Subject: four-wheel robotic pool cleaner

Hello,

We build pool equipment that a large manufacturer sells under its own name. For its next range it wants a corded four-wheel robot that cleans the floor, walls and waterline of private pools up to 12 x 6 m and 4 m deep. We expect 30,000 a year. It is a mid-priced product and the price is renegotiated every year, so it must go together without adjustment.

It should hold 5 litres of debris, keep back grit down to 0.1 mm, move at least 14 m³ of water an hour and travel at 12 m/min or more. It must pass drain covers that stand 12 mm proud. It works in chlorinated or salt water up to 35 °C, sealed to IP68 at 4 m, and then lies in the sun.

For our carton and trolley it may be 460 mm wide, 520 mm long and 320 mm high, and weigh 11 kg dry. One person lifts it out by a handle while it is still full of water: allow 200 N. A full filter pulls with 55 N on whatever it is lifted by, and people lean with 50 N on anything that stands open. They also drag the robot by its cable, with up to 150 N.

Our control box stays as it is: 30 V DC, 150 W at most. So does the floating cable: 18 m long, 8 mm thick, two power cores of 1.5 mm² and one for data.

The owner must be able to empty the filter alone and without tools. A dealer must be able to clear the pump and change wheels or the cable without opening any sealed electronics.

We have moulding, machining, sheet metal and assembly in house, and regular suppliers for castings, rubber, foam, springs, circuit boards, motors and standard parts.

Regards

## Design

**What holds it on a wall**

The hardest requirement is the wall. A 10 kg robot can't be held there by weight, so the hull floods, and the water that the plastic, the sealed air and the foam displace carries nearly all of it. Seven closed-cell floats, about 1.25 litres in all, leave about 7 N of weight in water by my estimate. One sits high in the lid's tail, so that the robot rights itself as it sinks.

The pump's jet does the rest. I plan for 16 m³/h, which is 4.4 kg/s. The jet is 60 mm across on an axis that rises 30°, so in the plane of the outlet grille it covers 3,260 mm² and moves aft at 1.36 m/s. Louvres turn it to 55° above the floor, where it leaves at 1.36 / cos 55° = 2.4 m/s. That gives 4.4 x 2.4 = 10.6 N, of which I count on 10 N: 8.2 N presses the wheels on and 5.7 N pushes ahead.

On a wall the tyres then carry 7 - 5.7 = 1.3 N and need a friction of 1.3 / 8.2 = 0.16. A jet square to the floor would press with 10 N but leave all 7 N to the tyres, a friction of 0.7, which I don't trust on wet tile. Without louvres the jet gives only 4.4 x 1.57 = 7 N, of which 3.5 N presses.

**Wheels, nose and brushes**

The front tyre must reach the wall before anything else does. With wheels of 202 mm on a 268 mm wheelbase the tyre reaches 235 mm ahead of centre and the nose 230 mm. Wheels of 150 mm on the same axles would reach only 209 mm, and the nose would hit first. Two small rollers keep the tail off a wall.

Nothing steers; the two sides run at different speeds. Four gearmotors would save the gears between the wheels, but two more add 0.9 kg and two more shaft seals, and use up nearly all the mass allowance. So one 24 V gearmotor a side drives the rear wheel through a 16-tooth pinion and 88 teeth inside the rim, and an idler carries the drive to an equal pinion at the front.

At the wheel this gives 0.6 x 88 / 16 x 0.9 = 3 N m and 132 x 16 / 88 = 24 rpm, or 15.2 m/min. Grip at a friction of 0.5 is about (7 + 8.2) x 0.5 = 7.6 N, which takes 0.4 N m a side. The brush takes the larger share: I allow 0.5 N m at its shaft, 1.5 N m at the wheel.

A brush turning with the wheel would have a tip speed only 47 / 101 of the floor speed and would drag. Gears of 39, 16 and 13 teeth turn it three times as fast, so its blades outrun the floor by 40 % and sweep dirt toward the inlet. The soft tips reach just under 1 mm past the floor.

The separate gears are acetal, since nylon swells in water and jams; the teeth on the wheels are moulded with them in ABS. All have generous backlash for sand. At rated torque a pinion tooth carries 0.6 / 0.016 = 38 N.

Each wheel turns on a 12 mm stub axle of 316 steel in a hexagon socket. If all 200 N lands on one wheel, the journal sees 200 x 21.8 / 170 = 26 MPa. The 18 mm deep plastic socket sees about 9 MPa at its edge.

**From the slot to the jet**

A filter reached from below would mean turning over a robot full of water. I put it on top: a canister under a hinged lid, lifted by its own handle. Its side section of about 22,800 mm² times some 205 mm of width gives 4.7 litres, and the room under its cover brings it to about 5.4. The walls carry 100 micron polyester cloth, with the PP frame moulded over its edges.

Water enters a slot 245 mm wide, 14 mm above the floor, and lifts a rubber flap that falls shut when the pump stops. A deck closes the tub round the canister, so the pump draws through the cloth. Sponge rubber seals the deck's edge, the duct, the inlet and the cable's notch.

**One dry room**

Sealing three motors separately would mean three housings and three sets of cable entries. I put them with the board in one block of PBT-GF30, with three shaft seals, one O-ring round the cover, squeezed (2.5 - 1.9) / 2.5 = 24 %, and small ones under the motor screws and the fittings. At 4 m the water presses the cover shut with about 221 x 81 mm x 0.039 MPa = 700 N. Ten screws hold it.

The pump motor is 75 W at 2,800 rpm. I estimate 0.18 N m at its duty and 0.25 N m as the filter fills, which is its rating. The supply cable drops 0.42 ohm x 3.3 A = 1.4 V at work, so the board draws 3.3 A x 28.6 V = 94 W. With all three motors at their ratings it would want 24 x 6 = 144 W, over 5 A at the cable's end. The controller therefore eases the pump to stay under 4.8 A.

The cable ends in a plug on a potted socket outside the block. A toothed clamp on the chassis takes the pull, so the strain relief only has to guide the bend.

**Materials and making**

At 30,000 a year nearly every plastic piece is injection moulded, which asks for draft and even walls, 3 mm in the shell and chassis. The outer skin is ASA for the sun; the shaded chassis and deck are ABS. Highly loaded small pieces, such as hinge arms and tail brackets, are PP-GF30. Flaps, gaskets and cloth are die cut, the hull floats sawn from foam, and the axles and shafts turned.

The carrying bar is part of the bezel. Four screws hold it to shelves on the shell, 50 N each if they share the full lift evenly, and webs tie their bosses to the skin. Six 18 mm holes, covered from below by rubber flaps, let the hull run empty.

**Putting it together and taking it apart**

The motor block, canister, lid and top are built on the bench. The chassis takes its axles, the block, the gears, floats, cable and deck, then the canister and top. The side covers lock the axles in. Brushes and wheels come last.

A dealer removes a wheel by its cap and one screw. Four screws free the grille; the nozzle slides out and the impeller is open to the hand. A new cable is slower work: its clamp's screws lie behind the right side cover, so the right wheels, that side's brush gear and the cover come off, then the top and the deck. The block stays shut.

**Check against the brief**

- Size: met, 413 x 472 x 289 mm over tyres, tail rollers and lid.
- Mass: not shown; 10 kg is my estimate against 11 kg, so the pieces' masses must be added up.
- Debris: met, about 5.4 litres.
- Grit of 0.1 mm: the cloth holds it, but I expect some 5 % of the flow to slip past journals and canister seat; to be tested. That water comes from the gear cases and from under the lid, not from the slot. If it carries grit, both places need seals.
- 14 m³/h: 16 estimated against 5 kPa; to be tested.
- Speed: met, 15.2 m/min at rated torque.
- Drain covers: to be tested. Between the wheels the rigid parts stand 14 mm off the floor, 14 - 12 = 2 mm clear of a drain cover. Fully round, the side covers' lips beside the tyres would reach down to 101 - 93 = 8 mm and strike it, so they are cut off level, 101 - 14 = 87 mm below the axles, which lets more grit reach the teeth in the wheels. The brush blades must bend by some 13 mm without lifting the front wheels, or be made thinner.
- Walls and waterline: open. At a friction of 0.5 the jet holds 5.7 + 0.5 x 8.2 = 9.8 N, 2.8 N over the weight in water. Whether the nose adds more as it surfaces must be worked out, then tested.
- Handle 200 N, filter grip 55 N, open lid and open canister cover 50 N each: to be tested on moulded parts.
- Cable pull: about 200 N of hold estimated; to be tested.
- Supply: met, by limiting the pump: 4.8 A x 30 V = 144 W of 150 W.
- IP68 at 4 m: to be tested.
- Chlorinated or salt water at 35 °C, and sun: to be tested; a thermistor slows the motors if the block's air passes 65 °C.
- Emptying and dealer service: met; latch, button and handle work by hand, and the dealer's jobs leave the block shut.
- Assembly without adjustment: not shown yet; moulded bores and studs fix the gear centres, and each drive shaft takes up 0.6 mm of offset to its motor, but the tolerances between the two must be added up.
- Price: not costed.

These weak spots stay open. Climbing depends on a clean filter: at a friction of 0.5 the robot needs 7.1 N of jet, so it slips once the flow falls by about 16 %. It needs a stronger jet, unless the buyer, still to be asked, limits climbing to a clean filter. The pump runs at half speed to reverse or turn, and then it can't hold a wall; a way to do both there at full speed must be found. The 7 N holds only if every hollow floods, hence the holes in wheels and brush caps. The block's O-ring loses squeeze between the screws as the plastic creeps, so the cover needs closer screws or more stiffness. The latch springs are 304 steel, which pool water attacks sooner than 316, and the ABS wheels will weather faster than the ASA skin: the wheels must change to ASA and the springs to 316, which needs another coiler, since ours has only 304.

design.py (build123d, millimetres) builds the pieces and their assembly, and ends with product, the parts list, where each made piece names the folder of its shop programs. Its other words: bodies: what moves as one, the first standing still; joins: how the copies of a body hold; joints: a tree, each at 0 in the pose drawn; after: joints that move first; holds_by: the pair that keeps a setting, or hand, or load; stops: copies that meet at the end of a range; couples: gears, screws, belts and cables; rolls: how it runs on the floor; springs: their two ends; cables: drawn only; order: each copy with the way it comes from, and how far; show: about six seconds of the product at work; comes_out: pulls right out; along: threaded on before the wire is fixed; limbs: a latch, tab or flap that bends as part of its piece; yearly: how many are made in a year; spec: the ratings, loads, sizes and flows of such a product; turn: leaves its place by turning; drives: what moves each axis; tools: tool points with their payload. Part 1 of 4:

FILE: design.py
"""Four-wheel robotic pool cleaner. The nose points to -y; the origin lies on the floor between the axles."""

import math
from functools import cache

from build123d import *


def polar(r, a, about=(0, 0)):
    return about[0] + r * math.cos(math.radians(a)), about[1] + r * math.sin(math.radians(a))


WALL = 3
DRAFT = 1
FINE_DRAFT = 0.6  # ribs, bores, bosses and teeth
SEAM = 0.5  # gap between two pieces of the skin
BOSS_D, PILOT_D, CLEAR_D = 9, 3.3, 4.5  # for 4.2 mm thread-forming screws
SMALL_BOSS_D, SMALL_PILOT_D, SMALL_CLEAR_D = 6.5, 2.3, 3.2  # for 2.9 mm ones

# Axes, as (y, z)
TYRE_R, AXLE_Y = 101, 134
FRONT_AXLE, REAR_AXLE = (-AXLE_Y, TYRE_R), (AXLE_Y, TYRE_R)
HINGE, LID_OPEN = (181, 214), 92
LATCH, LATCH_PUSH = (-141, 235), 16
TAIL_ROLLER, TAIL_X = (226, 193), 102
HANDLE, HANDLE_SWING = (-68, 234), 167
KNOB_PIVOT, KNOB_PUSH = (-122.5, 230), 8
COVER_HINGE, COVER_OPEN = (128.5, 198.2), 95  # of the canister's cover
PUMP, PUMP_TILT = (118, 124), 30  # the pump motor's face, and the rise of its axis

# Lid. Rows: y, height of the crown, edge of the hood (x, z), foot of the band (x, z), height at LID_REACH
LID_ROWS = [(205, 284, 68, 279, 89, 260, 249), (165, 286, 69, 281, 90, 261, 250), (120, 288, 72, 282, 91, 262, 251),
            (70, 289, 73, 282, 92, 262, 251), (14, 285, 70, 277, 89, 261, 249), (-45, 276, 66, 268, 84, 255, 242),
            (-95, 263, 60, 256, 76, 246, 230), (-130, 249, 53, 244, 67, 238, 218), (-158, 233, 46, 229, 58, 226, 204),
            (-184, 214, 41, 211, 52, 209, 186)]
LID_REACH, SHOULDER_CROWN = 164, 2
LID_EDGE = [(0, -177, 400), (44, -175, 4), (53, -169, 6), (100, -163, 150), (145, -146, 3), (139, -5, 20), (158, 62, 14),
            (151, 120, 300), (136, 183, 16), (0, 201, 800)]
LID_LEAN = 14
LID_SEAM = [(215, 247), (120, 247), (62, 246), (-5, 243), (-50, 238), (-100, 227), (-146, 212), (-185, 206)]
LID_TAIL = [(197, 257), (169, 287)]  # the bevel behind the hood
LID_TAIL_R = 750
LID_END = 193.4  # a flat for the gate on the lid's rear edge
WINDOW = [(0, 75), (73, 75, 5), (118, 61, 2), (114, -77, 6), (66, -47, 8), (0, -47)]
WINDOW_T, WINDOW_LEDGE, GLUE = 1.9, 4, 0.1
LID_GROOVE = [(118, 61), (109, 190)]
BADGE = [(0, -132, 300), (32, -133, 7), (27, -157, 7), (0, -158, 300)]
VENT_PITCH, VENT_BAR = 7.3, 2
HOOD_VENT = dict(y=(79, 93), x=(59, 44), bow=0)
TAIL_VENT, TAIL_VENT_FOOT = dict(y=(195, 184.5), x=(62, 53), bow=2.6), 257
WINDOW_VENT = (0, 68)  # lets the air out at the window's crown
SIDE_VENT = dict(x=(76.5, 87.5), taper=3, y=76, slant=10, count=9)
LID_RIB_X, LID_RIB_Y, RIB = 121, -126, 1.6  # ribs under the lid
LID_FIN_X, LID_FIN = 30, [(LID_RIB_Y, 236), (-54, 271)]  # a tapering rib on each side of the latch
KEEPER_X, KEEPER_Y, KEEPER_PLAY = 102, (-104, -90), 0.4  # two fins that keep the canister on its seat

# Shell. Nose rows: x, lean of the surface toward the side, and the outline (y, z) from the waist over the nose
NOSE_ROWS = [
    (0, 0, [(30, 248), (-40, 244), (-100, 234), (-150, 218), (-190, 197), (-214, 174), (-228, 152), (-233, 126)]),
    (36, 2, [(30, 248), (-40, 244), (-100, 234), (-150, 218), (-190, 197), (-214, 174), (-227, 152), (-232, 126)]),
    (70, 5, [(30, 248), (-40, 244), (-100, 234), (-150, 219), (-190, 198), (-213, 175), (-226, 152), (-230, 125)]),
    (100, 10, [(30, 248), (-40, 244), (-100, 234), (-150, 219), (-189, 199), (-212, 175), (-223, 151), (-227, 124)]),
    (124, 18, [(30, 248), (-40, 244), (-100, 233), (-148, 217), (-186, 197), (-208, 173), (-219, 148), (-222, 121)]),
    (140, 30, [(30, 243), (-40, 240), (-100, 229), (-146, 213), (-182, 193), (-203, 169), (-213, 145), (-216, 119)]),
    (150, 52, [(30, 235), (-40, 234), (-100, 224), (-143, 208), (-176, 187), (-196, 165), (-206, 142), (-209, 117)]),
    (155, 76, [(30, 224), (-40, 223), (-100, 214), (-138, 199), (-168, 180), (-186, 160), (-196, 139), (-199, 115)])]
FLANK_TOP, SKIRT_FOOT = 224, 60
# Fender rows: y, x at the lid's seam, the point (x, z) that the facet bulges to, the crease (x, z)
FENDER_FRONT = [(-10, 137, (152, 238), (153.5, 146)), (62, 157, (167, 237), (177, 227))]
FENDER_REAR = [FENDER_FRONT[1], (140, 147, (160, 238), (171, 227)), (218, 126, (143, 238), (156, 227))]
TAIL = [(210.5, 200), (210, 227), (189, 251)]
TAIL_R = 900
TAIL_CORNER = [(0, -300), (200, -300), (200, 36), (162, 196.5, 18), (0, 226)]  # rounds the rear corners in plan, at the height of the crease
SKIRT_EDGE = [(-250, 86), (-200, 86), (-190, 130), (-62, 130), (-46, 97), (-22, 105), (22, 137), (60, 178, 60), (84, 203, 30), (130, 208, 200), (230, 204)]
ARCH = [(139, 40), (137, 141, 34), (0, 147, 900)]
JET_ARCH = [(56, 190), (52, 225, 8), (0, 225)]
CHANNEL, CHANNEL_DEPTH = [(143, -3, 2), (148.5, -12, 3), (149.5, -80), (148.5, -138, 0.5), (147, -138, 0.5), (145, -80)], 1.2  # along each wing
LABELS = [[(-85, 188), (-12, 198, 7), (-14.6, 186.6), (-80, 177.4)], [(-79.5, 176.2), (-14.9, 185.3), (-18, 172, 12), (-70, 156)]]
ARCH_LIP = (3.5, 0.3)  # a raised edge round the arch: width, height
WELL = [(0, -137), (127, -137, 14), (127, -5, 60), (100, 175, 8), (0, 175)]
WELL_FOOT, WELL_DRAFT = 190, 1.5
APRON, APRON_X = [(-147, 216), (-153, 186, 20), (-171, 164, 12), (-173.5, 150)], 107  # rear wall of the handle recess
BEZEL_EDGE = [(0, -158), (100, -164.5, 150), (144.5, -147.5), (141, -180, 90), (119, -222, 30), (114, -250), (0, -250)]
BEZEL_END = -229.8  # a flat for the gate on the lower edge
RECESS = [(0, -140), (107, -140), (95, -213, 20), (0, -215, 900)]
RECESS_RIM, RECESS_FOOT, RECESS_LEAN = 180, 150, 10
LENS = [(135, -183, 3), (110, -191, 3), (97, -222, 3), (121, -214, 8)]
LENS_EYE = [(126, -192, 2), (114, -196, 2), (108, -212, 2), (119, -208, 2)]
LENS_T, LENS_FOOT = 1.7, 161.5
LAMP, LAMP_D, LAMP_Z = (117, -202), 10, (163, 172)
# The shelf that carries the bezel reaches round the chassis' side wall, and its outer wall takes the handle's pull to the wing
SHELF_Z, SHELF = 172, [(APRON_X, -183), (150, -183), (150, -140), (140.5, -140), (140.5, -157), (134, -157), (134, -140), (APRON_X, -140)]
BEZEL_SCREWS, BEZEL_WEB_ENDS = [(115, -175), (128, -170)], (-210, -197)  # webs tie the bosses forward to the skin, and to the recess' wall
SHELL_SCREWS = [(145.5, -110, 198), (145.5, 110, 221), (145.5, 165, 221)]
CATCH = dict(y=(-143, -140), z=(219.8, 222.8), x=(5.5, 8.5))
RELIEF, RELIEF_LEAN, RELIEF_H = (-68, -196, 181), 14, 54
RELIEF_SCREWS, RELIEF_SEAT, RELIEF_FOOT, CABLE_D = [(RELIEF[0] + s * 19, -164) for s in (1, -1)], 177, 159, 8

# Under the lid
LINER_Y, LINER_T = (73, 173), 3
LINER_LOW, LINER_HIGH = 248, 262
LINER_SECTION = [(0, LINER_HIGH), (69, LINER_HIGH), (75, LINER_LOW), (96, LINER_LOW)]
LINER_SCREWS, FLOAT_SCREWS = [(64, 100), (64, 160)], [(33, 112)]
FLOAT_X, FLOAT_Y, FLOAT_FOOT = 53, (95, 128), 233
ARM_X, ARM_W, ARM_FOOT, ARM_SCREWS, ARM_EYE_R = 84, 12, 8, (105, 120), 7
ARM = [(98, LINER_LOW), (140, LINER_LOW, 3), (146, HINGE[1] + 5, 2), (HINGE[0], HINGE[1] + 5), (HINGE[0], HINGE[1] - 5), (137, HINGE[1] - 5, 10),
       (128, LINER_LOW - ARM_FOOT, 3), (98, LINER_LOW - ARM_FOOT)]
HINGE_PIN, SMALL_PIN, PRESS = 5, 3, 0.1
BRACKET_Z, BRACKET_SCREWS, BRACKET_SEAT = 200, [(63, 191), (105, 191)], 222
GUSSET_Y, GUSSET_T = 180.5, 2  # webs that tie the brackets' bosses to ledge and tail; air passes ahead of them
TOE_X, TOE_Y, TOE_W, TOE_TOP, TOE_PLAY = 100, 177, 4, 210.5, 0.4  # with the lid on its stop, each bracket's toe bears on a rib of the well's side wall
EAR_WEB_Y, EAR_WEB_TOP = (186, 188.5), 216  # webs from the bracket's ears to its bosses
SLOT_R = 4  # corners of the arms' slots
TAIL_ROLLER_R, TAIL_ROLLER_W = 11, 6
LATCH_FLOOR, LATCH_SCREWS, LATCH_HUB, LATCH_STOP_Y = 216, [(40, -150)], 9, -155.4
LATCH_SPRING = dict(y=-151, outer=7, wire=0.6, fitted=11, free=17, coils=5)
BADGE_SLOPE, BADGE_TOP, BADGE_DOME = 30, (-145, 242.5), 300

# Wheel, along its own z from its inner face
WHEEL_X, TYRE_W = 162, 44
RIM_R, TYRE_LIP_R, TYRE_LIP, TYRE_STRETCH = 94, 89, 3, 0.8
BEAD, BEAD_Z, RIM_KEYS, RIM_KEY_W = 1, (29.8, 30, 30.5, 31.4), 10, 3  # keep the tyre on its rim and turn it
TREAD_DEPTH, TREAD_BLOCKS, TREAD_SHOULDER, TREAD_BAND = 2.6, 18, 2, 6.5
TREAD_NOTCH = [(-11.5, 2), (11.5, 2), (8, TREAD_BAND), (10, 24), (3, 24), (5, TREAD_BAND), (-5, TREAD_BAND), (-3, 24), (-10, 24), (-8, TREAD_BAND)]
TREAD_SIPE = [(-0.5, 14), (0.5, 14), (1.3, 24), (-1.3, 24)]
SPOKES, WHEEL_DISC, WHEEL_HAT, HAT_R, COVER_FACE, COVER_TOP, COVER_T, COVER_R = 5, 29, 15, 26, 40, 42, 2.4, 88.5
LOOP = [(21, 11, 1), (69, 15.5, 1), (59, 41, 45), (36, 57, 9), (13.5, 36, 6), (11.5, 16, 1)]
LOOP_EYE = [(19.5, 17.4, 1), (61, 21.5, 1.5), (56.5, 39.5, 30), (36, 53.5, 7), (16, 35, 4), (14.3, 19, 1)]
SPOKE = [(17, 1), (44, 3, 30), (72, 6, 14), (81, -16), (83, 16), (70, 13.5), (17, 8.5)]
COVER_PEGS = [polar(50, 6 + 360 * k / SPOKES) for k in range(SPOKES)]
WHEEL_VENTS = [(82, 7, 2 * SPOKES), (21.5, 6, SPOKES)]  # flood the room under the cover and the sunk hub: radius, size, count
CAP_R, CAP_HOLE_R = 15.5, 13
WHEEL_TURN = {FRONT_AXLE: 0, REAR_AXLE: 32}
HUB, HUB_BORE, BUSH_L, BUSH_FLANGE = (2, 34), 16, 14, 1.5
AXLE_D, AXLE_COLLAR_D, AXLE_HEX, AXLE_SEAT, AXLE_SHOULDER = 12, 16, 17, 138.5, 156.9  # the hexagon sits in the chassis, behind the side cover
AXLE_LEAD_IN = 1.8
AXLE_THREAD, ROD_THREAD = (5, 13, 4.2), (4, 11, 3.3)  # size, depth, tapping drill
AXLE_END = WHEEL_X + HUB[1] + BUSH_FLANGE + 0.3

# Gears: motor, pinion, ring in the rear wheel; link gear, idler, link gear, pinion, ring in the front wheel; hub gear, idler, brush
MODULE, PRESSURE_ANGLE, BACKLASH = 2, 20, 0.4
RING_TEETH, PINION_TEETH, LINK_TEETH, IDLER_TEETH = 88, 16, 30, 38
HUB_TEETH, BRUSH_IDLER_TEETH, BRUSH_TEETH = 39, 16, 13  # the blades run 40 % faster than the floor, and sweep toward the inlet
PINION_DROP, BRUSH_DROP, BRUSH_REACH = 20, 46, 75  # degrees below the level of the axles; the brush's distance from the front axle
LINK_PLANE, BRUSH_PLANE, RING_PLANE = (139.5, 150.5), (164, 176), (178, 190)  # x from, to
REAR_PINION = polar(MODULE * (RING_TEETH - PINION_TEETH) / 2, 180 + PINION_DROP, REAR_AXLE)
FRONT_PINION = (-REAR_PINION[0], REAR_PINION[1])
IDLER = (0, REAR_PINION[1] + math.sqrt((MODULE * (LINK_TEETH + IDLER_TEETH) / 2) ** 2 - REAR_PINION[0] ** 2))
BRUSH = polar(BRUSH_REACH, 180 + BRUSH_DROP, FRONT_AXLE)
HUB_CENTRES, BRUSH_CENTRES = MODULE * (HUB_TEETH + BRUSH_IDLER_TEETH) / 2, MODULE * (BRUSH_IDLER_TEETH + BRUSH_TEETH) / 2
BRUSH_IDLER_LIFT = math.degrees(math.acos((HUB_CENTRES ** 2 + BRUSH_REACH ** 2 - BRUSH_CENTRES ** 2) / (2 * HUB_CENTRES * BRUSH_REACH)))
BRUSH_IDLER = polar(HUB_CENTRES, 180 + BRUSH_DROP - BRUSH_IDLER_LIFT, FRONT_AXLE)
JOURNAL_D, NECK_D, STUD_D, PLAY = 16, 37, 13, 0.4
SHAFT_D, SHAFT_FLAT, FLAT_START, SHAFT_END = 10, 4, 131.3, 147
SOCKET_D, SOCKET_X, SOCKET_FLOOR, CROSS_PIN_X = 14, (116.5, 131), 128, 121.5
SOCKET_BORE, FORK_W, FORK_END, FORK_FLARE = 8.4, 3.2, 121.7, 0.8  # the drive shaft floats between motor and gear, and takes up 0.6 mm of offset
GEAR_WEB = (148, 150.5)  # shuts the drive gear's bore

# Brushes
BRUSH_R, BLADES, BLADE_T, BLADE_FLARE = 47.3, 26, (2.8, 1.2), 3.5  # with sleeve and tyres stretched on, the blades' thin tips reach 0.9 mm past the floor and bend on it
BRUSH_VENTS = (17.8, 9.6, 6)  # flood holes in each cap: radius, size, count
BRUSH_TUBE_D, BRUSH_TUBE_T, BRUSH_TUBE_X, SLEEVE_T, SLEEVE_STRETCH = 56, 2, (7.5, 128.5), 3, 1.5
BRUSH_CAP_T, BRUSH_HEX, BRUSH_ROD_D, BRUSH_ROD_X = 2.5, 13, 8, 167.3
SUPPORT_SCREWS, SUPPORT_T, STRAP_W = [(0, 110), (0, 126)], 4, 18
STRAP = [(-174, 135), (-196, 130, 22), (-212, 93)]

# Chassis
FLOOR, TUB_X = 32, 137
TUB = [(-175, 260), (-173, 101, 4), (-131, 90, 50), (-129, FLOOR, 6), (150, FLOOR, 20), (194, 80, 20), (196, 260)]
TUB_TOP = [(-190, 149.5), (-168, 149.5), (-140, 198), (-95, 198), (-70, 221), (173, 221), (180, 200), (210, 200)]
CHEEK = [(-127, FLOOR), (-190, 28, 14), (-208, 50, 30), (-209, 125, 20), (-198, 149.5), (-171, 149.5), (-171, 102), (-127, 92)]
INLET_Y, INLET_W, INLET_L, INLET_LIP, INLET_NECK, INLET_TOP = -86, 245, 24, 14, 170, 58
INLET_SEAT_Z, INLET_SEAT, INLET_GASKET, INLET_GASKET_T = 44, (2.2, 4.6), (1.6, 5.2), 3  # a wall round the neck and its gasket: from, to, off the neck
DRAIN_X, DRAIN_Y, DRAIN_D, DRAIN_PITCH, DRAIN_SCREW_Y, FLAP_T = (-80, 0, 80), -22, 18, 30, -45, 1.5
CABLE_X, CABLE_Z, CABLE_RIBS, RIB_TOP, LEAD_Z, LEAD_D = 127, 161, (-50, 4), 166, 155, 3
CLAMP_Y, CLAMP_PITCH, CLAMP_GAP, CLAMP_H = -90, 19, 8.4, 15
CLAMP_TOOTH, CLAMP_STEP = 1.5, 7  # three teeth of the clamp and two ribs of the wall bite 1.1 mm into the cable in turn: about 200 N of hold
POST_SEAT = (3.3, 5)  # pairs of ribs that locate the motor block by its four posts: off the post's axis, out from the wall
OUTLET_Y, GRILLE_Y, GRILLE_SCREWS = 196, 204, [(42, 38), (42, -38)]
OUTLET_Z = PUMP[1] + (OUTLET_Y - 2 - PUMP[0]) * math.tan(math.radians(PUMP_TILT))
# The louvres turn the jet up: of its 10 N, 8.2 press the wheels on floor or wall and 5.7 push ahead. To reverse or turn, the pump runs at half speed.
JET_RISE, LOUVRE_PITCH, LOUVRE_T, LOUVRES, GRILLE_LIFT = 55, 19, 1.6, 5, 5
GRILLE_DEPTH = GRILLE_Y + WALL - OUTLET_Y - 0.2

# Deck over the tub: under it the pump sucks. Sponge rubber shuts its edge, the duct, the inlet and the cable's notch; 2 % of the flow pass the journals
SPONGE_T = 2
DECK_Z, DECK_PLAY, DECK_RIM, EAR_W = 186.5, 0.7 * SPONGE_T, 2.6, 14
DECK = [(-175, 140.5), (-154, 171), (-139, 171), (-137.5, DECK_Z + WALL), (200, DECK_Z + WALL)]
DECK_SKIRT = [(-180, 140), (-166, 140), (-150, 160), (-132, 160), (-129, 176.5), (-66, 176.5), (-58, RIB_TOP), (12, RIB_TOP), (20, 176.5), (210, 176.5)]

# Closed-cell floats, about 1.25 litres in all: in water the robot weighs about 7 N, and its buoyancy acts 9 mm above its centre of mass
BOW_FLOAT_X, BOW_FLOAT_TOP, STERN_FLOAT_X, SIDE_FLOAT_Z = (8, 128), 151, (46, 132), (DECK_Z + WALL + GLUE, 241.5)
SIDE_FLOAT = [(122.6, 50), (131, 50), (131, 180), (103.2, 180)]

# Side covers
COVER_X, SIDE_T, DISH_R, DISH_X = 157, 2.5, (88, 93), 161.3
DISH_FOOT = 14  # the dishes are cut off level at this height, to pass drain covers that stand 12 mm proud
GEAR_CASE = [(-213.5, 85.5), (-212, 50, 36), (-191, 23, 16), (-50, 24, 300), (60, 32, 300), (151, 31, 24), (196, 79, 24), (197, 165),
             (56, 165), (22, 136.5), (-22, 104.5), (-48, 95), (-100, 85.5)]
BULGE, BULGE_H, BULGE_LEAN = [(-30, 45, 12), (40, 51, 12), (30, 100, 40), (30, 133, 10), (-30, 95, 12)], 6, 50
SIDE_SCREWS = [(-122, 48), (-165, 120), (122, 48), (140, 165)]

# Motor block, along its own z, the pump's axis, from the pump motor's face
BLOCK = Plane((0, *PUMP), x_dir=(-1, 0, 0), z_dir=(0, math.cos(math.radians(PUMP_TILT)), math.sin(math.radians(PUMP_TILT))))
BLOCK_ROOM, BLOCK_DEPTH, BLOCK_T, BLOCK_FLANGE, BLOCK_COVER_T = [(-106.5, -40, 5), (106.5, -40, 5), (106.5, 33, 8), (-106.5, 33, 8)], 94, 2.8, 16, 3.5
END_SCREW = (117.5, 8)  # keeps the O-ring squeezed along each short side
BLOCK_SCREWS = [(x, v) for x in (-102, -34, 34, 102) for v in (-51, 44)] + [(s * END_SCREW[0], END_SCREW[1]) for s in (1, -1)]
BLOCK_MOUNTS, POST_X, POST_D = [(20, -28), (-26, -28)], 107.5, 9.5  # (y, z) in the block's own frame; where the posts start, and their size there
GASKET_D, GASKET_AT, GROOVE_W, GROOVE_H = 2.5, 3.8, 3.3, 1.9
GEARMOTOR = dict(face=105, d=42, box=26, can_d=38, can=44, pilot=14, holes=32 / math.sqrt(8), shaft_end=126.5)  # four M4 on a circle of 32
PUMP_MOTOR = dict(d=60, length=88, pilot=14, holes=45 / math.sqrt(8))  # four M4 on a circle of 45
MOTOR_SHAFT_D, SEAL_D, SEAL_W, SEAL_X, MOTOR_SCREW_X = 8, 16, 7, 108.2, 109.4  # seats of DIN 3760 seals, 8 x 16 x 7
SEAL_SEAT, SEAL_LEAD_IN, SHAFT_LEAD_IN = SEAL_W + 0.8, (0.8, 20), (0.75, 1.3)  # depth; the seat's chamfer: length, angle; the shafts': off the radius, length
RING_CORD, RING_SEAT, RING_ROOM = 1.5, 1.15, 0.6  # an O-ring, squeezed 23 %, lies under each head that passes the block's wall
IMPELLER_R, IMPELLER_Z, IMPELLER_HUB_R, IMPELLER_BORE, IMPELLER_FLAT = 32, (30, 46), 11, 6, 2.5
IMPELLER_PITCH, IMPELLER_SWEEP = 42, 96  # left-handed; by estimate 16 m3/h against 5 kPa at 2800 rpm and 0.18 N m with the seal, 0.25 N m at most as the filter fills
SHROUD_R, DUCT_R, DUCT_T, DUCT_POSTS, DUCT_SEAT, GUARD_R, GUARD_FINS = 33, 34, 2.5, [(52, 22), (52, -22)], 24, 48, 24
NOZZLE_R, NOZZLE_Z = 30, (50, 66)
BOARD_AT, BOARD_SIZE, BOARD_CORNER, BOARD_T, BOARD_Z, BOARD_HOLES = (-68, -3.5), (70, 66), 6, 1.6, -9, [(30, 28), (30, -28)]
# JST VH, XH and PH plugs on the board: place (x, y), poles, pitch, turn
PLUGS = {"supply": ((17, 25), 3, 3.96, 0), "pump": ((17, -25), 2, 3.96, 0), "left drive": ((-16, 27), 2, 2.5, 0), "right drive": ((-3, 27), 2, 2.5, 0),
         "sensor": ((30, 9), 4, 2.5, 90), "lamp": ((30.5, -7), 2, 2, 90)}
PLUG_H, PLUG_HOLE = {3.96: 16, 2.5: 10, 2: 8}, {3.96: 1.7, 2.5: 1, 2: 0.75}
SUPPLY_AT, SUPPLY_D, LAMP_GLAND_AT, LAMP_GLAND_D, SENSOR_AT, SENSOR_D = (79, 14), 16, (84, -21), 12, (58, -3), 10  # an M16 socket, an M12 gland and an M10 sensor
PORTS = [(SUPPLY_AT, SUPPLY_D), (LAMP_GLAND_AT, LAMP_GLAND_D), (SENSOR_AT, SENSOR_D)]
SUPPLY_THREAD, CABLE_EXIT = (4, 14), (24, 25)  # the plug's nut on the socket; where the cable leaves the angled plug: out, up

# Filter canister
BASKET = [(0, -118), (121, -118, 16), (95, 121, 16), (0, 121)]
BASKET_FOOT, BASKET_RIM, BASKET_T, BASKET_DRAFT = 46, 205, 2.2, 2.5
BASKET_STEP, BASKET_SEAT, FLANGE_T, SKIRT_PLAY = 4, 197, 2.4, 0.35  # the walls stand in from the rim, under a flange that lies on the deck's collar
COLLAR = (0.7, -2.8)  # its bore and its outside, in from the rim
BASKET_FLOOR = [(-140, BASKET_FOOT), (-22, BASKET_FOOT), (10, 112), (140, 208)]  # steps over the motor block
SIDE_FOOT, SIDE_HEAD = [(-96, 54), (-62, 54), (-29, 54), (4, 118), (44, 147.5), (96, 186)], 193  # the flanks' windows, with a bar at each inner point
WINDOW_DRAW = dict(side=(1, 0, 0), front=(0, -1, 0), floor=(0, 0, -1), step=(0, 1, 0), slope=(0, 0, -1))  # the way that the mould leaves them
MESH_T, MESH_LAP, MESH_BAR = 0.4, 3.5, 4.4
BAR_RIB, BAR_RIB_H = 3, dict(side=12, front=12, step=3.5, slope=3.5)  # a rib on each long bar: 18 MPa under 5 kPa across a choked mesh
CHIMNEY_TOP, CHIMNEY_SCREWS = 64, [(x, -64.5) for x in (-70, 0, 70)]
FLAP_ROOT, FLAP_LIFT = -71, 50
CANISTER_ROWS, CANISTER_CROWN = [(-130, 222), (-60, 228), (30, 224), (135, 214)], 6  # y, height of the cover
CANISTER_SKIRT, COVER_LEDGE = BASKET_SEAT + FLANGE_T + 0.3, 1.8
BARREL, CANISTER_RIBS = [(-119, 205), (-117, 226, 14), (-80, 233, 5), (-77, 205)], (-58, 0, 58)
BARREL_RIBS = [(26, 44), (73, 116)]
INNER_RIBS, AIR_HOLES = (29, 80), [(29, -85)]  # the ribs run lengthwise, and lead the air to the barrel's crest
KNOB_Y, KNOB_R, KNOB_Z, KNOB_HALF = -99, 16.5, (235.4, 237.8), 9  # the release button, and half the width of its hook
KNOB_BOSS_R, KNOB_RIM, KNOB_TAIL, KNOB_NOSE = 21, 239, [(0, -90), (17, -90), (11, -64, 8), (0, -64)], -128.2
KNOB_SPRING_Y, KNOB_STOP_Y, TONGUE_Y, HOOK_GRIP, HEEL_Y = -103, -86, -125, 3.6, 138.5
TAB_T = 4.2  # the hinge's tabs take the moment of the cover's stop to the basket's rim, through notches in the cover's skirt
TAB_NOTCH = TAB_T - FLANGE_T
KNOB_FLOOR = KNOB_Z[0] - LATCH_SPRING["fitted"]
HANDLE_LEG, HANDLE_D, HANDLE_T, LUG_T = (50, 66.5), 8, 4, 3.5
HANDLE_LOOP = [(0, HANDLE[0]), (HANDLE_LEG[1] - 0.4, HANDLE[0]), (70, -19, 38), (0, -16, 500)]
HANDLE_EYE = [(0, -78), (HANDLE_LEG[0] + 0.9, -78), (48, -39, 18), (0, -37, 400)]


ADD, CUT, KEEP = Mode.ADD, Mode.SUBTRACT, Mode.INTERSECT
SIDES = (1, -1)


def sin(a):
    return math.sin(math.radians(a))


def cos(a):
    return math.cos(math.radians(a))


def tan(a):
    return math.tan(math.radians(a))


def along(table, u):
    """The value at u on the straight lines through a table's (u, value) rows."""
    rows = sorted(table)
    a, b = next(((a, b) for a, b in zip(rows, rows[1:]) if u <= b[0]), rows[-2:])
    return a[1] + (b[1] - a[1]) * (u - a[0]) / (b[0] - a[0])


def plan(z=0):
    return Plane.XY.offset(z)


def side(x=0):
    """Sketch plane (y, z) that looks toward +x."""
    return Plane.YZ.offset(x)


def front(y=0):
    """Sketch plane (x, z) that looks toward -y."""
    return Plane.XZ.offset(-y)


def whole(half):
    """A symmetric outline from its right half."""
    corners = half + [(-p[0], *p[1:]) for p in reversed(half) if p[0]]
    return [b for a, b, c in zip(corners[-1:] + corners, corners, corners[1:] + corners[:1]) if b[0] or not a[1] == b[1] == c[1]]


def pair(points):
    return [(s * p[0], *p[1:]) for s in SIDES for p in points]


def box(u0, u1, v0, v1, r=0):
    return [(u0, v0, r), (u1, v0, r), (u1, v1, r), (u0, v1, r)]


def corners_of(points):
    """Each corner with its radius and the directions in and out."""
    at = [Vector(*p[:2]) for p in points]
    return [(b, p[2] if len(p) > 2 else 0, (b - a).normalized(), (c - b).normalized()) for p, a, b, c in zip(points, at[-1:] + at, at, at[1:] + at[:1])]


def inset(points, by):
    """The outline moved inward, by one amount or by one for each corner."""
    hand = math.copysign(1, sum(a[0] * b[1] - a[1] * b[0] for a, b in zip(points, points[1:] + points[:1])))
    moved = []
    for (at, r, into, out), step in zip(corners_of(points), by if isinstance(by, list) else [by] * len(points)):
        at += Vector(-into.Y - out.Y, into.X + out.X) * (hand * step / (1 + into.dot(out)))
        moved.append((at.X, at.Y, r and max(r - step * hand * math.copysign(1, into.cross(out).Z), 0.3)))
    return moved


def sketch(points):
    """A face through corners (u, v) or (u, v, radius); radii shrink where a side is too short for them."""
    corners, stops, edges = corners_of(points), [], []
    wanted = [r * tan(into.get_angle(out) / 2) for _, r, into, out in corners]
    share = [min(1, 0.96 * (corners[k][0] - corners[k - 1][0]).length / max(wanted[k] + wanted[k - 1], 1e-9)) for k in range(len(corners))]
    for (at, _, into, out), reach, before, after in zip(corners, wanted, share, share[1:] + share[:1]):
        reach *= min(before, after)
        stops.append((at - into * reach, at + (out - into).normalized() * (reach * tan(into.get_angle(out) / 4)), at + out * reach) if reach > 1e-3 else (at,))
    for stop, following in zip(stops, stops[1:] + stops[:1]):
        if len(stop) > 1:
            edges.append(Edge.make_three_point_arc(*stop))
        edges.append(Edge.make_line(stop[-1], following[0]))
    return Face(Wire(edges))


def pad(points, plane, height, draft=DRAFT, mode=ADD):
    """An outline drawn up from a plane (down, if height is negative); draft narrows it on the way."""
    if not draft:
        return extrude(plane * sketch(points), height, dir=plane.z_dir, mode=mode)
    return loft([plane * sketch(points), plane.offset(height) * sketch(inset(points, abs(height) * tan(draft)))], ruled=True, mode=mode)


def pads(outlines, plane, height, draft=DRAFT, mode=ADD):
    return add([pad(points, plane, height, draft, Mode.PRIVATE) for points in outlines], mode=mode)


def turn(profile, plane=Plane.XY, mode=ADD):
    """A profile (r, z) revolved about the plane's normal."""
    section = profile if isinstance(profile, Face) else sketch(profile)
    return revolve(plane * (Plane.XZ * section), Axis(plane.origin, plane.z_dir), mode=mode)


def peg(at, plane, d, height, draft=FINE_DRAFT):
    """A round pin, or a hole, that narrows from the plane on."""
    foot = Plane(plane.from_local_coords(at[:2]), plane.x_dir, plane.z_dir * math.copysign(1, height))
    return Solid.make_cone(d / 2, d / 2 - abs(height) * tan(draft), abs(height), foot) if draft else Solid.make_cylinder(d / 2, abs(height), foot)


def pegs(places, plane, d, height, draft=FINE_DRAFT, mode=ADD):
    return add([peg(at, plane, d, height, draft) for at in places], mode=mode)


def holes(places, plane, d, depth, draft=0):
    return pegs(places, plane, d, depth, draft, CUT)


def chain(*runs):
    """A face bounded by runs of points: two give a line, three an arc, more a spline."""
    return Face(Wire([Edge.make_line(*r) if len(r) == 2 else Edge.make_three_point_arc(*r) if len(r) == 3 else Edge.make_spline([Vector(p) for p in r]) for r in runs]))


def lines(*points):
    return list(zip(points, points[1:]))


def across(points, half_width, mode=ADD):
    """An outline (y, z) drawn to both sides of the centre plane."""
    return pad(points, side(-half_width), 2 * half_width, 0, mode)


def pad_both(points, plane, height, draft=DRAFT):
    """An outline drawn to both sides of the mould's parting."""
    return add([pad(points, plane, s * height, draft, Mode.PRIVATE) for s in SIDES])


def through(*levels, mode=ADD):
    """Straight faces through (z, outline) levels."""
    return loft([plan(z) * sketch(points) for z, points in levels], ruled=True, mode=mode)


def turned_by(points, angle, about=(0, 0)):
    return [(about[0] + (u - about[0]) * cos(angle) - (v - about[1]) * sin(angle), about[1] + (u - about[0]) * sin(angle) + (v - about[1]) * cos(angle), *r) for u, v, *r in points]


def star(points, count, first=0):
    return [turned_by(points, first + 360 * k / count) for k in range(count)]


def flipped(outlines):
    """The outlines and their mirror images."""
    return [[(s * p[0], *p[1:]) for p in points] for s in SIDES for points in outlines]


def hexagon(flats, about=(0, 0)):
    return [polar(flats / 2 / cos(30), 60 * k, about) for k in range(6)]


def oval(a, b, about=(0, 0), step=18):
    """Rounded corners that follow an ellipse, from +u on."""
    return [(about[0] + a * cos(t) / cos(step / 2), about[1] + b * sin(t) / cos(step / 2), 0.8 * math.hypot(a * sin(t), b * cos(t)) ** 3 / (a * b))
            for t in (step * (k + 0.5) for k in range(360 // step))]


def bolt_circle(r, count):
    return [polar(r, 360 * k / count) for k in range(count)]


def lead_ins(places, plane, d, depth, angle=45):
    """Chamfers at the mouths of holes."""
    return holes(places, plane, d + 2 * abs(depth) * tan(angle), 1.2 * depth, angle)


# ---------------------------------------------------------------- the skin, and the same at a depth under it

@cache
def lid_body(depth=0.0):
    """All that lies under the lid's top: a crowned hood, a steep band and a shoulder on each side."""
    sections = []
    for k, (y, crown, x1, z1, x2, z2, z3) in enumerate(LID_ROWS):
        before, after = LID_ROWS[max(k - 1, 0)], LID_ROWS[min(k + 1, len(LID_ROWS) - 1)]
        drop = depth * math.hypot(1, (before[1] - after[1]) / (before[0] - after[0]))
        shift = depth * 0.55 * (z1 - z2) / (x2 - x1)
        hood, foot, edge = (x1 - shift, z1 - drop), (x2 - shift, z2 - drop), (LID_REACH, z3 - drop)
        shoulder = [foot, ((foot[0] + edge[0]) / 2, (foot[1] + edge[1]) / 2 + SHOULDER_CROWN), edge]
        left = [(-x, z) for x, z in (hood, *shoulder)][::-1]
        sections.append(front(y) * chain([left[3], (0, crown - drop), hood], [hood, foot], shoulder,
                                         *lines(edge, (LID_REACH, 150), (-LID_REACH, 150), left[0]), left[:3], left[2:]))
    with BuildPart() as body:
        loft(sections)
    return body.part


def round_tail(profile, radius, depth):
    """All that lies ahead of a tail profile (y, z), which is curved in plan."""
    centre = profile[0][0] - radius
    outline = [(300, 40), (radius + (profile[0][1] - 40) * tan(DRAFT), 40), *((y - centre, z) for y, z in profile), (300, profile[-1][1])]
    with BuildPart() as body:
        section = side().shift_origin((0, centre, 0)) * sketch(inset(outline, depth))
        revolve(section.rotate(Axis((0, centre, 0), (0, 0, 1)), -40), Axis((0, centre, 0), (0, 0, 1)), 80)
    return body.part


@cache
def lid_bounds(depth=0.0):
    """The lid's outline in plan, leaning in from the seam, with the bevel at its tail."""
    edge = whole(LID_EDGE)
    (y0, z0), (y1, z1) = LID_TAIL
    with BuildPart() as body:
        loft([plan(z) * sketch(inset(edge, [depth + (z - along(LID_SEAM, p[1])) * tan(LID_LEAN) for p in edge])) for z in (200, 295)], ruled=True)
        add(round_tail([(2 * y0 - y1, 2 * z0 - z1), (2 * y1 - y0, 2 * z1 - z0)], LID_TAIL_R, depth), mode=KEEP)
    return body.part


@cache
def under_seam(drop=0.0):
    """All that lies under the line on which the lid meets the shell."""
    line = [(y, z - drop) for y, z in LID_SEAM]
    with BuildPart() as body:
        extrude(side() * chain(line, *lines(line[-1], (-260, line[-1][1]), (-260, 20), (line[0][0], 20), line[0])), 200, both=True)
    return body.part


@cache
def nose_body(depth=0.0):
    """The rounded nose with its two wings."""
    sections = []
    for x, lean, line in NOSE_ROWS:
        foot = (line[-1][0] - (line[-1][1] - SKIRT_FOOT) * tan(2 * DRAFT), SKIRT_FOOT)
        line = inset([(line[0][0], SKIRT_FOOT), *line, foot], [0, *[depth * cos(lean)] * len(line), 0])[1:-1]
        place = lambda y, z: Vector((x - depth * sin(lean)) * (1 + (FLANK_TOP - z) * tan(FINE_DRAFT) / NOSE_ROWS[-1][0]), y, z)
        curve, toe = [place(*p[:2]) for p in line], place(foot[0] + depth * cos(lean), SKIRT_FOOT)
        heel = place(line[0][0], SKIRT_FOOT)
        ways = [(curve[1] - curve[0]).normalized(), (toe - curve[-1]).normalized()]
        sections.append(Face(Wire([Edge.make_spline(curve, ways), *(Edge.make_line(a, b) for a, b in lines(curve[-1], toe, heel, curve[0]))])))
    with BuildPart() as body:
        loft([s.mirror(Plane.YZ) for s in sections[:0:-1]] + sections)
    return body.part


def fender_section(row, depth):
    y, seam_x, bulge, crease = row
    seam = Vector(seam_x, along(LID_SEAM, y))
    top = seam + (seam - Vector(bulge)).normalized() * 9
    half = [(crease[0] + (crease[1] - SKIRT_FOOT) * tan(FINE_DRAFT), SKIRT_FOOT - 10), crease, bulge, (top.X, top.Y), (top.X - 10, 275)]
    points = [Vector(*p[:2]) for p in inset(whole(half), depth * 1.04)]
    runs = [points[:2], points[1:4], *lines(*points[3:7]), points[6:9], *lines(*points[8:], points[0])]
    return front(y) * Face(Wire([Edge.make_line(*r) if len(r) == 2 else Edge.make_bezier(*r) for r in runs]))


@cache
def hull_body(depth=0.0):
    """The shell's outside: nose, faceted rear fenders and tail, cut off along the lid's seam."""
    with BuildPart() as body:
        loft([fender_section(row, depth) for row in FENDER_REAR])
        add(round_tail(TAIL, TAIL_R, depth), mode=KEEP)
        pad(inset(whole(TAIL_CORNER), depth - (TAIL[1][1] - 30) * tan(DRAFT)), plan(30), 260, DRAFT, KEEP)
        loft([fender_section(row, depth) for row in FENDER_FRONT], ruled=True)
        add(nose_body(depth))
        add(under_seam(SEAM + depth), mode=KEEP)
    return body.part


@cache
def skirt_cuts(grow=0.0):
    """What is open under the shell: its lower edge, the arch over the brushes and the way of the jet."""
    with BuildPart() as body:
        across(inset([*SKIRT_EDGE, (SKIRT_EDGE[-1][0], 20), (SKIRT_EDGE[0][0], 20)], -grow), 230)
        pad(inset(whole(ARCH), -grow), front(-195), 60, 0)
        pad(inset(whole(JET_ARCH), -grow), front(200), -25, 0)
    return body.part


def well(grow=0.0, foot=WELL_FOOT):
    """The filter well, which narrows downward."""
    return pad(inset(whole(WELL), -grow - 10 * tan(WELL_DRAFT)), plan(260), foot - 260, WELL_DRAFT, Mode.PRIVATE)


def recess(grow=0.0, foot=RECESS_FOOT):
    """The opening behind the carrying handle."""
    return pad(inset(whole(RECESS), -grow - (225 - RECESS_RIM) * tan(RECESS_LEAN)), plan(225), foot - 225, RECESS_LEAN, Mode.PRIVATE)


def vent_slots(vent):
    """Slots side by side in a trapezium."""
    (y0, y1), (x0, x1) = vent["y"], vent["x"]
    reach = lambda x: y0 + (y1 - y0) * min(1, (x0 - x) / (x0 - x1))
    starts = [VENT_BAR / 2 + k * VENT_PITCH for k in range(int(x0 / VENT_PITCH))]
    slots = [[(x, y0), (x + VENT_PITCH - VENT_BAR, y0), (x + VENT_PITCH - VENT_BAR, reach(min(x + VENT_PITCH - VENT_BAR, x0 - 3))), (x, reach(x))] for x in starts]
    return flipped([[(x, y - vent["bow"] * (x / x0) ** 2) for x, y in slot] for slot in slots])


def side_slots():
    """Slanted slots in the two bands."""
    (x0, x1), slots = SIDE_VENT["x"], []
    for k in range(SIDE_VENT["count"]):
        y, x = SIDE_VENT["y"] + k * VENT_PITCH, x1 - SIDE_VENT["taper"] * k / SIDE_VENT["count"]
        slant, long = SIDE_VENT["slant"] * (x - x0) / (x1 - x0), VENT_PITCH - VENT_BAR
        slots.append([(x0, y), (x, y + slant * (k > 0)), (x, y + slant + long), (x0, y + long)])
    return flipped(slots)


def bezel_bounds(gap=0.0, foot=110):
    """The bezel's outline in plan."""
    return pad(inset(whole(BEZEL_EDGE), gap - 10 * tan(DRAFT)), plan(225), foot - 225, DRAFT, Mode.PRIVATE)


def apron_body(depth=0.0, half_width=APRON_X + WALL):
    """All that lies behind the rear wall of the handle recess."""
    (top_y, top_z), (foot_y, foot_z) = APRON[0], APRON[-1]
    outline = inset([(WELL[0][1] + 5, top_z), *APRON, (WELL[0][1] + 5, foot_z)], depth)[1:-1]
    return across([(WELL[0][1] - 1, top_z), (outline[0][0], top_z), *outline[1:-1], (foot_y + depth, foot_z), (WELL[0][1] - 1, foot_z)], half_width, Mode.PRIVATE)


# ---------------------------------------------------------------- shell, bezel and tail

def hanging_bosses(places, foot, d, pilot, inside, under):
    """Screw bosses from a level up into a curved wall; their pilot holes stop under it."""
    add([inside & peg(p, plan(foot), d, 300 - foot, -FINE_DRAFT) for p in places])
    for p in places:
        roof = max(hit.Z for hit, _ in under.find_intersection_points(Axis((*p[:2], 0), (0, 0, 1))))
        holes([p], plan(foot), pilot, roof - foot - 1.5, FINE_DRAFT)


def arm_stop_y():
    """Where the opened hinge arms bear on the ends of their slots."""
    top = turned_by(ARM[2:4], -LID_OPEN, HINGE)
    return along([(z, y) for y, z, *_ in top], LID_SEAM[0][1] - SEAM)


def shell_slots(grow=0.0):
    """The ways of the hinge arms through the well's rear wall and over its ledge."""
    reach = ARM_W / 2 + WALL + 2.5
    return flipped([inset(box(ARM_X - reach, ARM_X + reach, WELL[-1][1] - 8, arm_stop_y(), SLOT_R), -grow)])


def cable_notch():
    """The cable's way through the rear wall of the handle recess"""
    return pad([(RELIEF[0] + x, *rest) for x, *rest in whole([(0, 140), (8, 140), (7, 169, 5), (0, 169)])], front(-158), 20, 0, Mode.PRIVATE)


def arch_lip():
    width, height = ARCH_LIP
    return (pad(inset(whole(ARCH), -width), front(-195), 60, 0, Mode.PRIVATE) & nose_body(-height)) - nose_body(WALL / 2)

def make_shell():
    middle = hull_body(WALL / 2)
    with BuildPart() as shell:
        add(hull_body())
        add(hull_body(WALL), mode=CUT)
        add(arch_lip())
        add(bezel_bounds(), mode=CUT)
        pad(box(-APRON_X, APRON_X, -200, APRON[0][0] + 1), plan(180), 60, 0, CUT)
        # rear wall of the handle recess, its returns, and the shelves that carry the bezel
        add((apron_body(0, APRON_X + 2) - apron_body(WALL, 200)) & under_seam(SEAM + 0.4))
        for outline in flipped([SHELF]):
            add((bezel_bounds(-WALL, SHELF_Z) & pad(outline, plan(SHELF_Z), 50, -FINE_DRAFT, Mode.PRIVATE) & middle)
                - bezel_bounds(0.1, SHELF_Z + WALL))
        (top_y, top_z), (foot_y, foot_z) = APRON[0], APRON[-1]
        profile = [(foot_y - 0.3, foot_z + 0.3), (foot_y - 0.6, SHELF_Z + 1), (-159.3, SHELF_Z + 1), (-158.8, top_z + 2), (top_y + 1, top_z + 2), (top_y + 1, foot_z + 0.3)]
        for outline in flipped([[(APRON_X - 0.7, 148), (APRON_X + 2.2, 148), (APRON_X + 2.9, 220), (APRON_X, 220)]]):
            add((pad(outline, front(-140), 40, 0, Mode.PRIVATE) & across(profile, 150, Mode.PRIVATE) & under_seam(SEAM + 0.7)) - apron_body(WALL - 0.3))
        holes(pair(BEZEL_SCREWS), plan(SHELF_Z), CLEAR_D, WALL)
        # filter well, open behind for the flow guide and the hinge arms
        add(well(WALL) & under_seam(SEAM + 1.2))
        toe_rib = box(TOE_X - WALL / 2, TOE_X + WALL / 2, TOE_Y - 2 * WALL, TOE_Y)
        add([middle & pad(outline, plan(BRACKET_Z), 50, -FINE_DRAFT, Mode.PRIVATE) for outline in flipped([toe_rib])])
        add(well(0, WELL_FOOT - 5), mode=CUT)
        pad(whole([(0, 180), (48, 180), (42, 213, 20), (0, 213)]), front(182), 12, 0, CUT)
        pads(shell_slots(), plan(LID_SEAM[0][1]), -70, -FINE_DRAFT, CUT)
        add(skirt_cuts(), mode=CUT)
        # loop that the latch catches
        (y0, y1), (z0, z1), (x0, x1) = CATCH["y"], CATCH["z"], CATCH["x"]
        pad(box(-x1, x1, y0, y1), plan(211), z1 - 211)
        pad(box(-x0, x0, y0 - 0.3, y1 + 0.3), plan(205), z0 - 205, DRAFT, CUT)
        # seat of the cable holder, and the cable's way
        pegs(RELIEF_SCREWS, plan(RELIEF_SEAT - 6), BOSS_D, 6)
        pegs(RELIEF_SCREWS, plan(RELIEF_SEAT - 6), BOSS_D, -6.5)
        holes(RELIEF_SCREWS, plan(RELIEF_SEAT), PILOT_D, -11, FINE_DRAFT)
        add(cable_notch(), mode=CUT)
        # bosses for the chassis and the tail brackets
        for x, y, foot in SHELL_SCREWS:
            hanging_bosses(pair([(x, y)]), foot + WALL, BOSS_D, PILOT_D, middle, hull_body(WALL))
        gussets = [box(x - GUSSET_T / 2, x + GUSSET_T / 2, GUSSET_Y, TAIL[0][0]) for x, _ in BRACKET_SCREWS]
        gussets.append(box(*(x for x, _ in BRACKET_SCREWS), arm_stop_y() + SEAM, arm_stop_y() + SEAM + GUSSET_T))  # backs the lid's stop
        add([middle & pad(outline, plan(BRACKET_SEAT + 0.5), 30, -FINE_DRAFT, Mode.PRIVATE) for outline in flipped(gussets)])
        hanging_bosses(pair(BRACKET_SCREWS), BRACKET_SEAT, BOSS_D, PILOT_D, middle, hull_body(WALL))
        add([nose_skin(CHANNEL_DEPTH, outline) for outline in flipped([CHANNEL])], mode=CUT)
        # seats of the labels
        for s in SIDES:
            flank = Plane((s * NOSE_ROWS[-1][0], 0, FLANK_TOP), x_dir=(0, 1, 0), z_dir=(1, 0, s * tan(FINE_DRAFT))).shift_origin((s * (NOSE_ROWS[-1][0] + FLANK_TOP * tan(FINE_DRAFT)), 0, 0))
            pads(LABELS, flank.offset(-s * 0.2), s * 0.3, -45, CUT)
    return shell.part


def nose_skin(depth, outline, gap=0.0):
    """The nose's skin to a depth, inside an outline in plan."""
    return (nose_body(0.0 if gap else -1.0) & pad(inset(outline, gap), plan(140), 110, 0, Mode.PRIVATE)) - nose_body(depth)


def make_bezel():
    """The front of the shell with the carrying handle."""
    middle = nose_body(WALL - 0.6)
    with BuildPart() as bezel:
        add(nose_body())
        add(nose_body(WALL) - recess(WALL), mode=CUT)
        add(arch_lip())
        add(bezel_bounds(SEAM), mode=KEEP)
        add(recess(0, RECESS_FOOT - 10), mode=CUT)
        add(skirt_cuts(), mode=CUT)
        split(bisect_by=front(BEZEL_END), keep=Keep.BOTTOM)
        add(apron_body(-SEAM), mode=CUT)
        pads(flipped([inset(SHELF, -1)]), plan(SHELF_Z + WALL + SEAM), -40, -DRAFT, CUT)
        webs = [box(x - GUSSET_T / 2, x + GUSSET_T / 2, end, y) for (x, y), end in zip(BEZEL_SCREWS, BEZEL_WEB_ENDS)]
        inner_x, inner_y = BEZEL_SCREWS[0]
        webs.append(box(RECESS[2][0], inner_x, inner_y - GUSSET_T / 2, inner_y + GUSSET_T / 2))
        add([(middle & pad(outline, plan(SHELF_Z + WALL + SEAM), 35, -FINE_DRAFT, Mode.PRIVATE)) - recess(WALL / 2) for outline in flipped(webs)])
        hanging_bosses(pair(BEZEL_SCREWS), SHELF_Z + WALL, BOSS_D, PILOT_D, middle, nose_body(WALL))
        add(middle & peg(LAMP, plan(LAMP_Z[0]), LAMP_D + 4.5, 40, -FINE_DRAFT))
        add([nose_skin(LENS_T + GLUE, outline) for outline in flipped([LENS])], mode=CUT)
        holes([LAMP], plan(LAMP_Z[0]), LAMP_D + 0.4, 40, FINE_DRAFT)
    return bezel.part


def lens_panel(hand):
    """A thin panel in a seat of the bezel; its lower edge is cut square for the gate"""
    return split(nose_skin(LENS_T, flipped([LENS])[hand < 0], SEAM), plan(LENS_FOOT), Keep.TOP, Mode.PRIVATE)


def make_lens():
    """Clear cover of the status lamp, with a sunk eye."""
    with BuildPart() as lens:
        add(lens_panel(1))
        add(nose_skin(0.4, LENS_EYE), mode=CUT)
    return lens.part


def make_blank_panel():
    with BuildPart() as panel:
        add(lens_panel(-1))
    return panel.part


def relief_plane():
    return Plane(RELIEF, x_dir=(1, 0, 0), z_dir=(0, -sin(RELIEF_LEAN), cos(RELIEF_LEAN)))


def cable_holder_body(depth=0.0):
    """Its outside is widest at the flange; the room in it widens downward."""
    x, y, z = RELIEF
    roof = [(y - 20, z - 20 * tan(RELIEF_LEAN)), (y + 14, z + 14 * tan(RELIEF_LEAN), 4), (y + 22, z, 4), (y + 50, z), (y + 50, 140), (y - 20, 140)]
    outline = inset([(x + u, *rest) for u, *rest in whole([(0, y - 13), (14, y - 13, 12), (14, y + 12, 10), (12, y + 22, 10), (12, y + 46), (0, y + 46)])], depth)
    walls = through((RELIEF_FOOT - depth, inset(outline, -0.2 if depth else 0.3)), (RELIEF_SEAT, outline), (RELIEF_SEAT + 18, inset(outline, 0.3)), mode=Mode.PRIVATE)
    return walls & across(inset(roof, depth), 100, Mode.PRIVATE)


def make_cable_holder():
    """Hood over the cable's bend; it carries the strain relief."""
    with BuildPart() as holder:
        add(cable_holder_body())
        pad(box(RELIEF_SCREWS[1][0] - 5.5, RELIEF_SCREWS[0][0] + 5.5, RELIEF_SCREWS[0][1] - 5.5, RELIEF_SCREWS[0][1] + 5, 4.5), plan(RELIEF_SEAT), WALL)
        add(cable_holder_body(2.3), mode=CUT)
        add(apron_body(-SEAM), mode=CUT)
        holes([(RELIEF[0], RELIEF[1] + 0.35)], plan(170), 16.4, 20)
        holes(RELIEF_SCREWS, plan(RELIEF_SEAT), CLEAR_D, WALL)
    return holder.part


def make_strain_relief():
    bore = CABLE_D / 2 + 0.6
    with BuildPart() as relief:
        turn([(bore, -5), (8.6, -5), (10, -2.5), (8, -2.5), (8, 0), (11.5, 0), (11.5, 8, 3), (9.4, 12, 3), (8.4, RELIEF_H, 1.5), (bore + 0.6, RELIEF_H)])
        for way, z in ((-1, 21), (1, 28), (-1, 35), (1, 42)):  # slots that let it bend
            across([(way * 5.9, z, 1), (way * 12, z - 0.5), (way * 12, z + 4.5), (way * 5.9, z + 4, 1)], 15, CUT)
    return relief.part


def make_tail_bracket(hand):
    """Carries a hinge of the lid, and a roller that keeps the tail off the wall."""
    (hinge_y, hinge_z), (roller_y, roller_z), fork = HINGE, TAIL_ROLLER, TAIL_ROLLER_W / 2 + 0.4
    tip, heel, ears = roller_y + 5.5, TUB[-1][0] + 2, ARM_W / 2 + 4
    with BuildPart() as bracket:
        pad([(55, 183, 3), (ARM_X - ears - 1, 183), (ARM_X - ears, 173, 1), (ARM_X + ears, 173, 1), (ARM_X + ears + 1, 183), (113, 183, 3), (113, 199, 3), (TAIL_X + 9, 202),
             (TAIL_X + 7.4, tip, 2), (TAIL_X + fork, tip), (TAIL_X + fork, roller_y - 13), (TAIL_X - fork, roller_y - 13), (TAIL_X - fork, tip), (TAIL_X - 7.4, tip, 2),
             (TAIL_X - 9, 199, 3), (55, 199, 3)], plan(BRACKET_Z), WALL)
        for s in SIDES:
            x = ARM_X + s * (ARM_W / 2 + 2)
            add(pad(box(x - 1.6, x + 1.6, hinge_y - 10, hinge_y + 10), plan(BRACKET_Z + 1), 25, FINE_DRAFT, Mode.PRIVATE)
                & across([(hinge_y - 7.5, 195), (hinge_y + 9, 195), (hinge_y + 6, hinge_z + 6.5, 6), (hinge_y - 6.5, hinge_z + 6.5, 6)], 150, Mode.PRIVATE))
            add(pad(box(TAIL_X + s * (fork + 0.1), TAIL_X + s * 7.1, heel, tip - 1.2), plan(BRACKET_Z), -20, FINE_DRAFT, Mode.PRIVATE)
                & across([(heel - 1, BRACKET_Z + 1), (heel - 1, BRACKET_Z - 2), (roller_y - 4, roller_z - 5.5, 8), (tip - 1, roller_z - 5.5, 5), (tip, BRACKET_Z + 1)], 150, Mode.PRIVATE))
        webs = [box(ARM_X + s * (ARM_W / 2 + 2), x, *EAR_WEB_Y) for s, (x, _) in zip((-1, 1), BRACKET_SCREWS)]
        pads(webs, plan(BRACKET_Z + 1), EAR_WEB_TOP - BRACKET_Z - 1, FINE_DRAFT)
        pad(box(TOE_X - TOE_W / 2, TOE_X + TOE_W / 2, TOE_Y + TOE_PLAY, BRACKET_SCREWS[1][1]), plan(BRACKET_Z), TOE_TOP - BRACKET_Z)
        pegs(BRACKET_SCREWS, plan(BRACKET_Z + 1), 14, BRACKET_SEAT - BRACKET_Z - 1, DRAFT)
        holes(BRACKET_SCREWS, plan(BRACKET_Z), 9.4, BRACKET_SEAT - BRACKET_Z - WALL, DRAFT)
        holes(BRACKET_SCREWS, plan(BRACKET_SEAT), CLEAR_D, -WALL)
        holes([HINGE], side(ARM_X - ears), HINGE_PIN - PRESS, 2 * ears)
        holes([TAIL_ROLLER], side(TAIL_X - 10), SMALL_PIN - PRESS, 20)
        if hand < 0:
            mirror(about=Plane.YZ, mode=Mode.REPLACE)
    return bracket.part


def make_left_tail_bracket():
    return make_tail_bracket(1)


def make_right_tail_bracket():
    return make_tail_bracket(-1)


def make_tail_roller():
    r, w, bore = TAIL_ROLLER_R, TAIL_ROLLER_W / 2, SMALL_PIN / 2 + 0.12
    with BuildPart() as roller:
        face = [(bore, w), (3.6, w), (4, 1.2), (r - 4, 1.2), (r - 3.4, w), (r - 0.6, w, 2.4)]
        turn([*face, (r, 0), *((u, -v, *rest) for u, v, *rest in face[::-1])])
    return roller.part


# ---------------------------------------------------------------- lid

def lid_top(outline, depth, floor=215):
    """The lid's skin to a depth, inside an outline in plan."""
    return pad(outline, plan(floor), 300 - floor, 0, Mode.PRIVATE) - lid_body(depth)


def tail_slots():
    return [pad(outline, plan(TAIL_VENT_FOOT), 20, -FINE_DRAFT, Mode.PRIVATE) for outline in vent_slots(TAIL_VENT)]


def make_lid():
    middle, room = lid_body(WALL - 0.5), lid_body(WALL) & lid_bounds(WALL)
    with BuildPart() as lid:
        add(lid_body())
        add(lid_bounds(), mode=KEEP)
        add(room, mode=CUT)
        ribs = [*flipped([box(LID_RIB_X, LID_RIB_X + RIB, LID_RIB_Y, 172)]), *flipped([box(16, LID_RIB_X + 1, LID_RIB_Y, LID_RIB_Y + RIB)])]
        for outline, foot in zip(ribs, (222, 222, 226, 226)):
            add((pad(outline, plan(foot), 45, -FINE_DRAFT, Mode.PRIVATE) & middle) - under_seam(-3) - lid_body(14))
        keeper = [(y, along([p[:2] for p in BARREL[1:3]], y) + KEEPER_PLAY) for y in KEEPER_Y]
        for x, ((y0, z0), (y1, z1)) in ((LID_FIN_X, LID_FIN), (KEEPER_X, keeper)):
            above = across([(y0 - 1, z0), (y1 + 1, z1), (y1 + 1, 290), (y0 - 1, 290)], 130, Mode.PRIVATE)
            add([pad(outline, plan(z0 - 1), 50, -FINE_DRAFT, Mode.PRIVATE) & above & middle for outline in flipped([box(x, x + RIB - 0.3, y0 + 1, y1 - 1)])])
        add(under_seam(), mode=CUT)
        split(bisect_by=front(LID_END), keep=Keep.TOP)
        # seat of the window, the groove behind it, the badge's opening and the vents
        add(lid_top(inset(whole(WINDOW), -0.3), WINDOW_T + GLUE), mode=CUT)
        pad(inset(whole(WINDOW), WINDOW_LEDGE), plan(215), 85, 0, CUT)
        (x0, y0), (x1, y1) = LID_GROOVE
        for outline in flipped([[(x0, y0 - 2), (x1, y1), (x1 - 1.2, y1), (x0 - 1.2, y0 - 2)]]):
            add(lid_top(outline, 0.8), mode=CUT)
        pad(inset(whole(BADGE), -0.6), plan(222), 35, 0, CUT)
        pads(vent_slots(HOOD_VENT) + side_slots(), plan(252), 45, 0, CUT)
        add(tail_slots(), mode=CUT)
        hanging_bosses(pair(LINER_SCREWS + FLOAT_SCREWS), LINER_HIGH + LINER_T, BOSS_D, PILOT_D, middle, lid_body(WALL))
        hanging_bosses(pair(LATCH_SCREWS), LATCH_FLOOR + 2.5, SMALL_BOSS_D, SMALL_PILOT_D, middle, lid_body(WALL))
    return lid.part


def make_window():
    with BuildPart() as window:
        add(lid_top(whole(WINDOW), WINDOW_T))
        add(lid_body(), mode=KEEP)
        holes([WINDOW_VENT], plan(280), 3, 15)
        add(peg(WINDOW_VENT, plan(280), 6, 15, 0) - lid_body(0.4), mode=CUT)
    return window.part


def liner_section(lift):
    half = [(x + lift * 0.55 * (0 < k < 3), z + lift) for k, (x, z) in enumerate(LINER_SECTION)][1:]
    return [(-x, z) for x, z in half[::-1]] + half


def make_lid_liner():
    """Closes the hood from below and carries the arms and the float."""
    y0, y1 = LINER_Y
    with BuildPart() as liner:
        pad(liner_section(0) + liner_section(LINER_T)[::-1], front(y0), y0 - y1, 0)
        add(pad(box(-62, 62, y0, y0 + 2.2), plan(LINER_HIGH + 1), 20, FINE_DRAFT, Mode.PRIVATE)
            & pad(whole([(0, 255), (62, 255), (59, 279), (0, 285, 300)]), front(y0 - 1), -5, 0, Mode.PRIVATE))
        arm_screws = pair([(ARM_X, y) for y in ARM_SCREWS])
        pegs(arm_screws, plan(LINER_LOW + 1), BOSS_D, 11)
        holes(arm_screws, plan(LINER_LOW), PILOT_D, 12, FINE_DRAFT)
        holes(pair(LINER_SCREWS + FLOAT_SCREWS), plan(LINER_HIGH), CLEAR_D, LINER_T)
    return liner.part
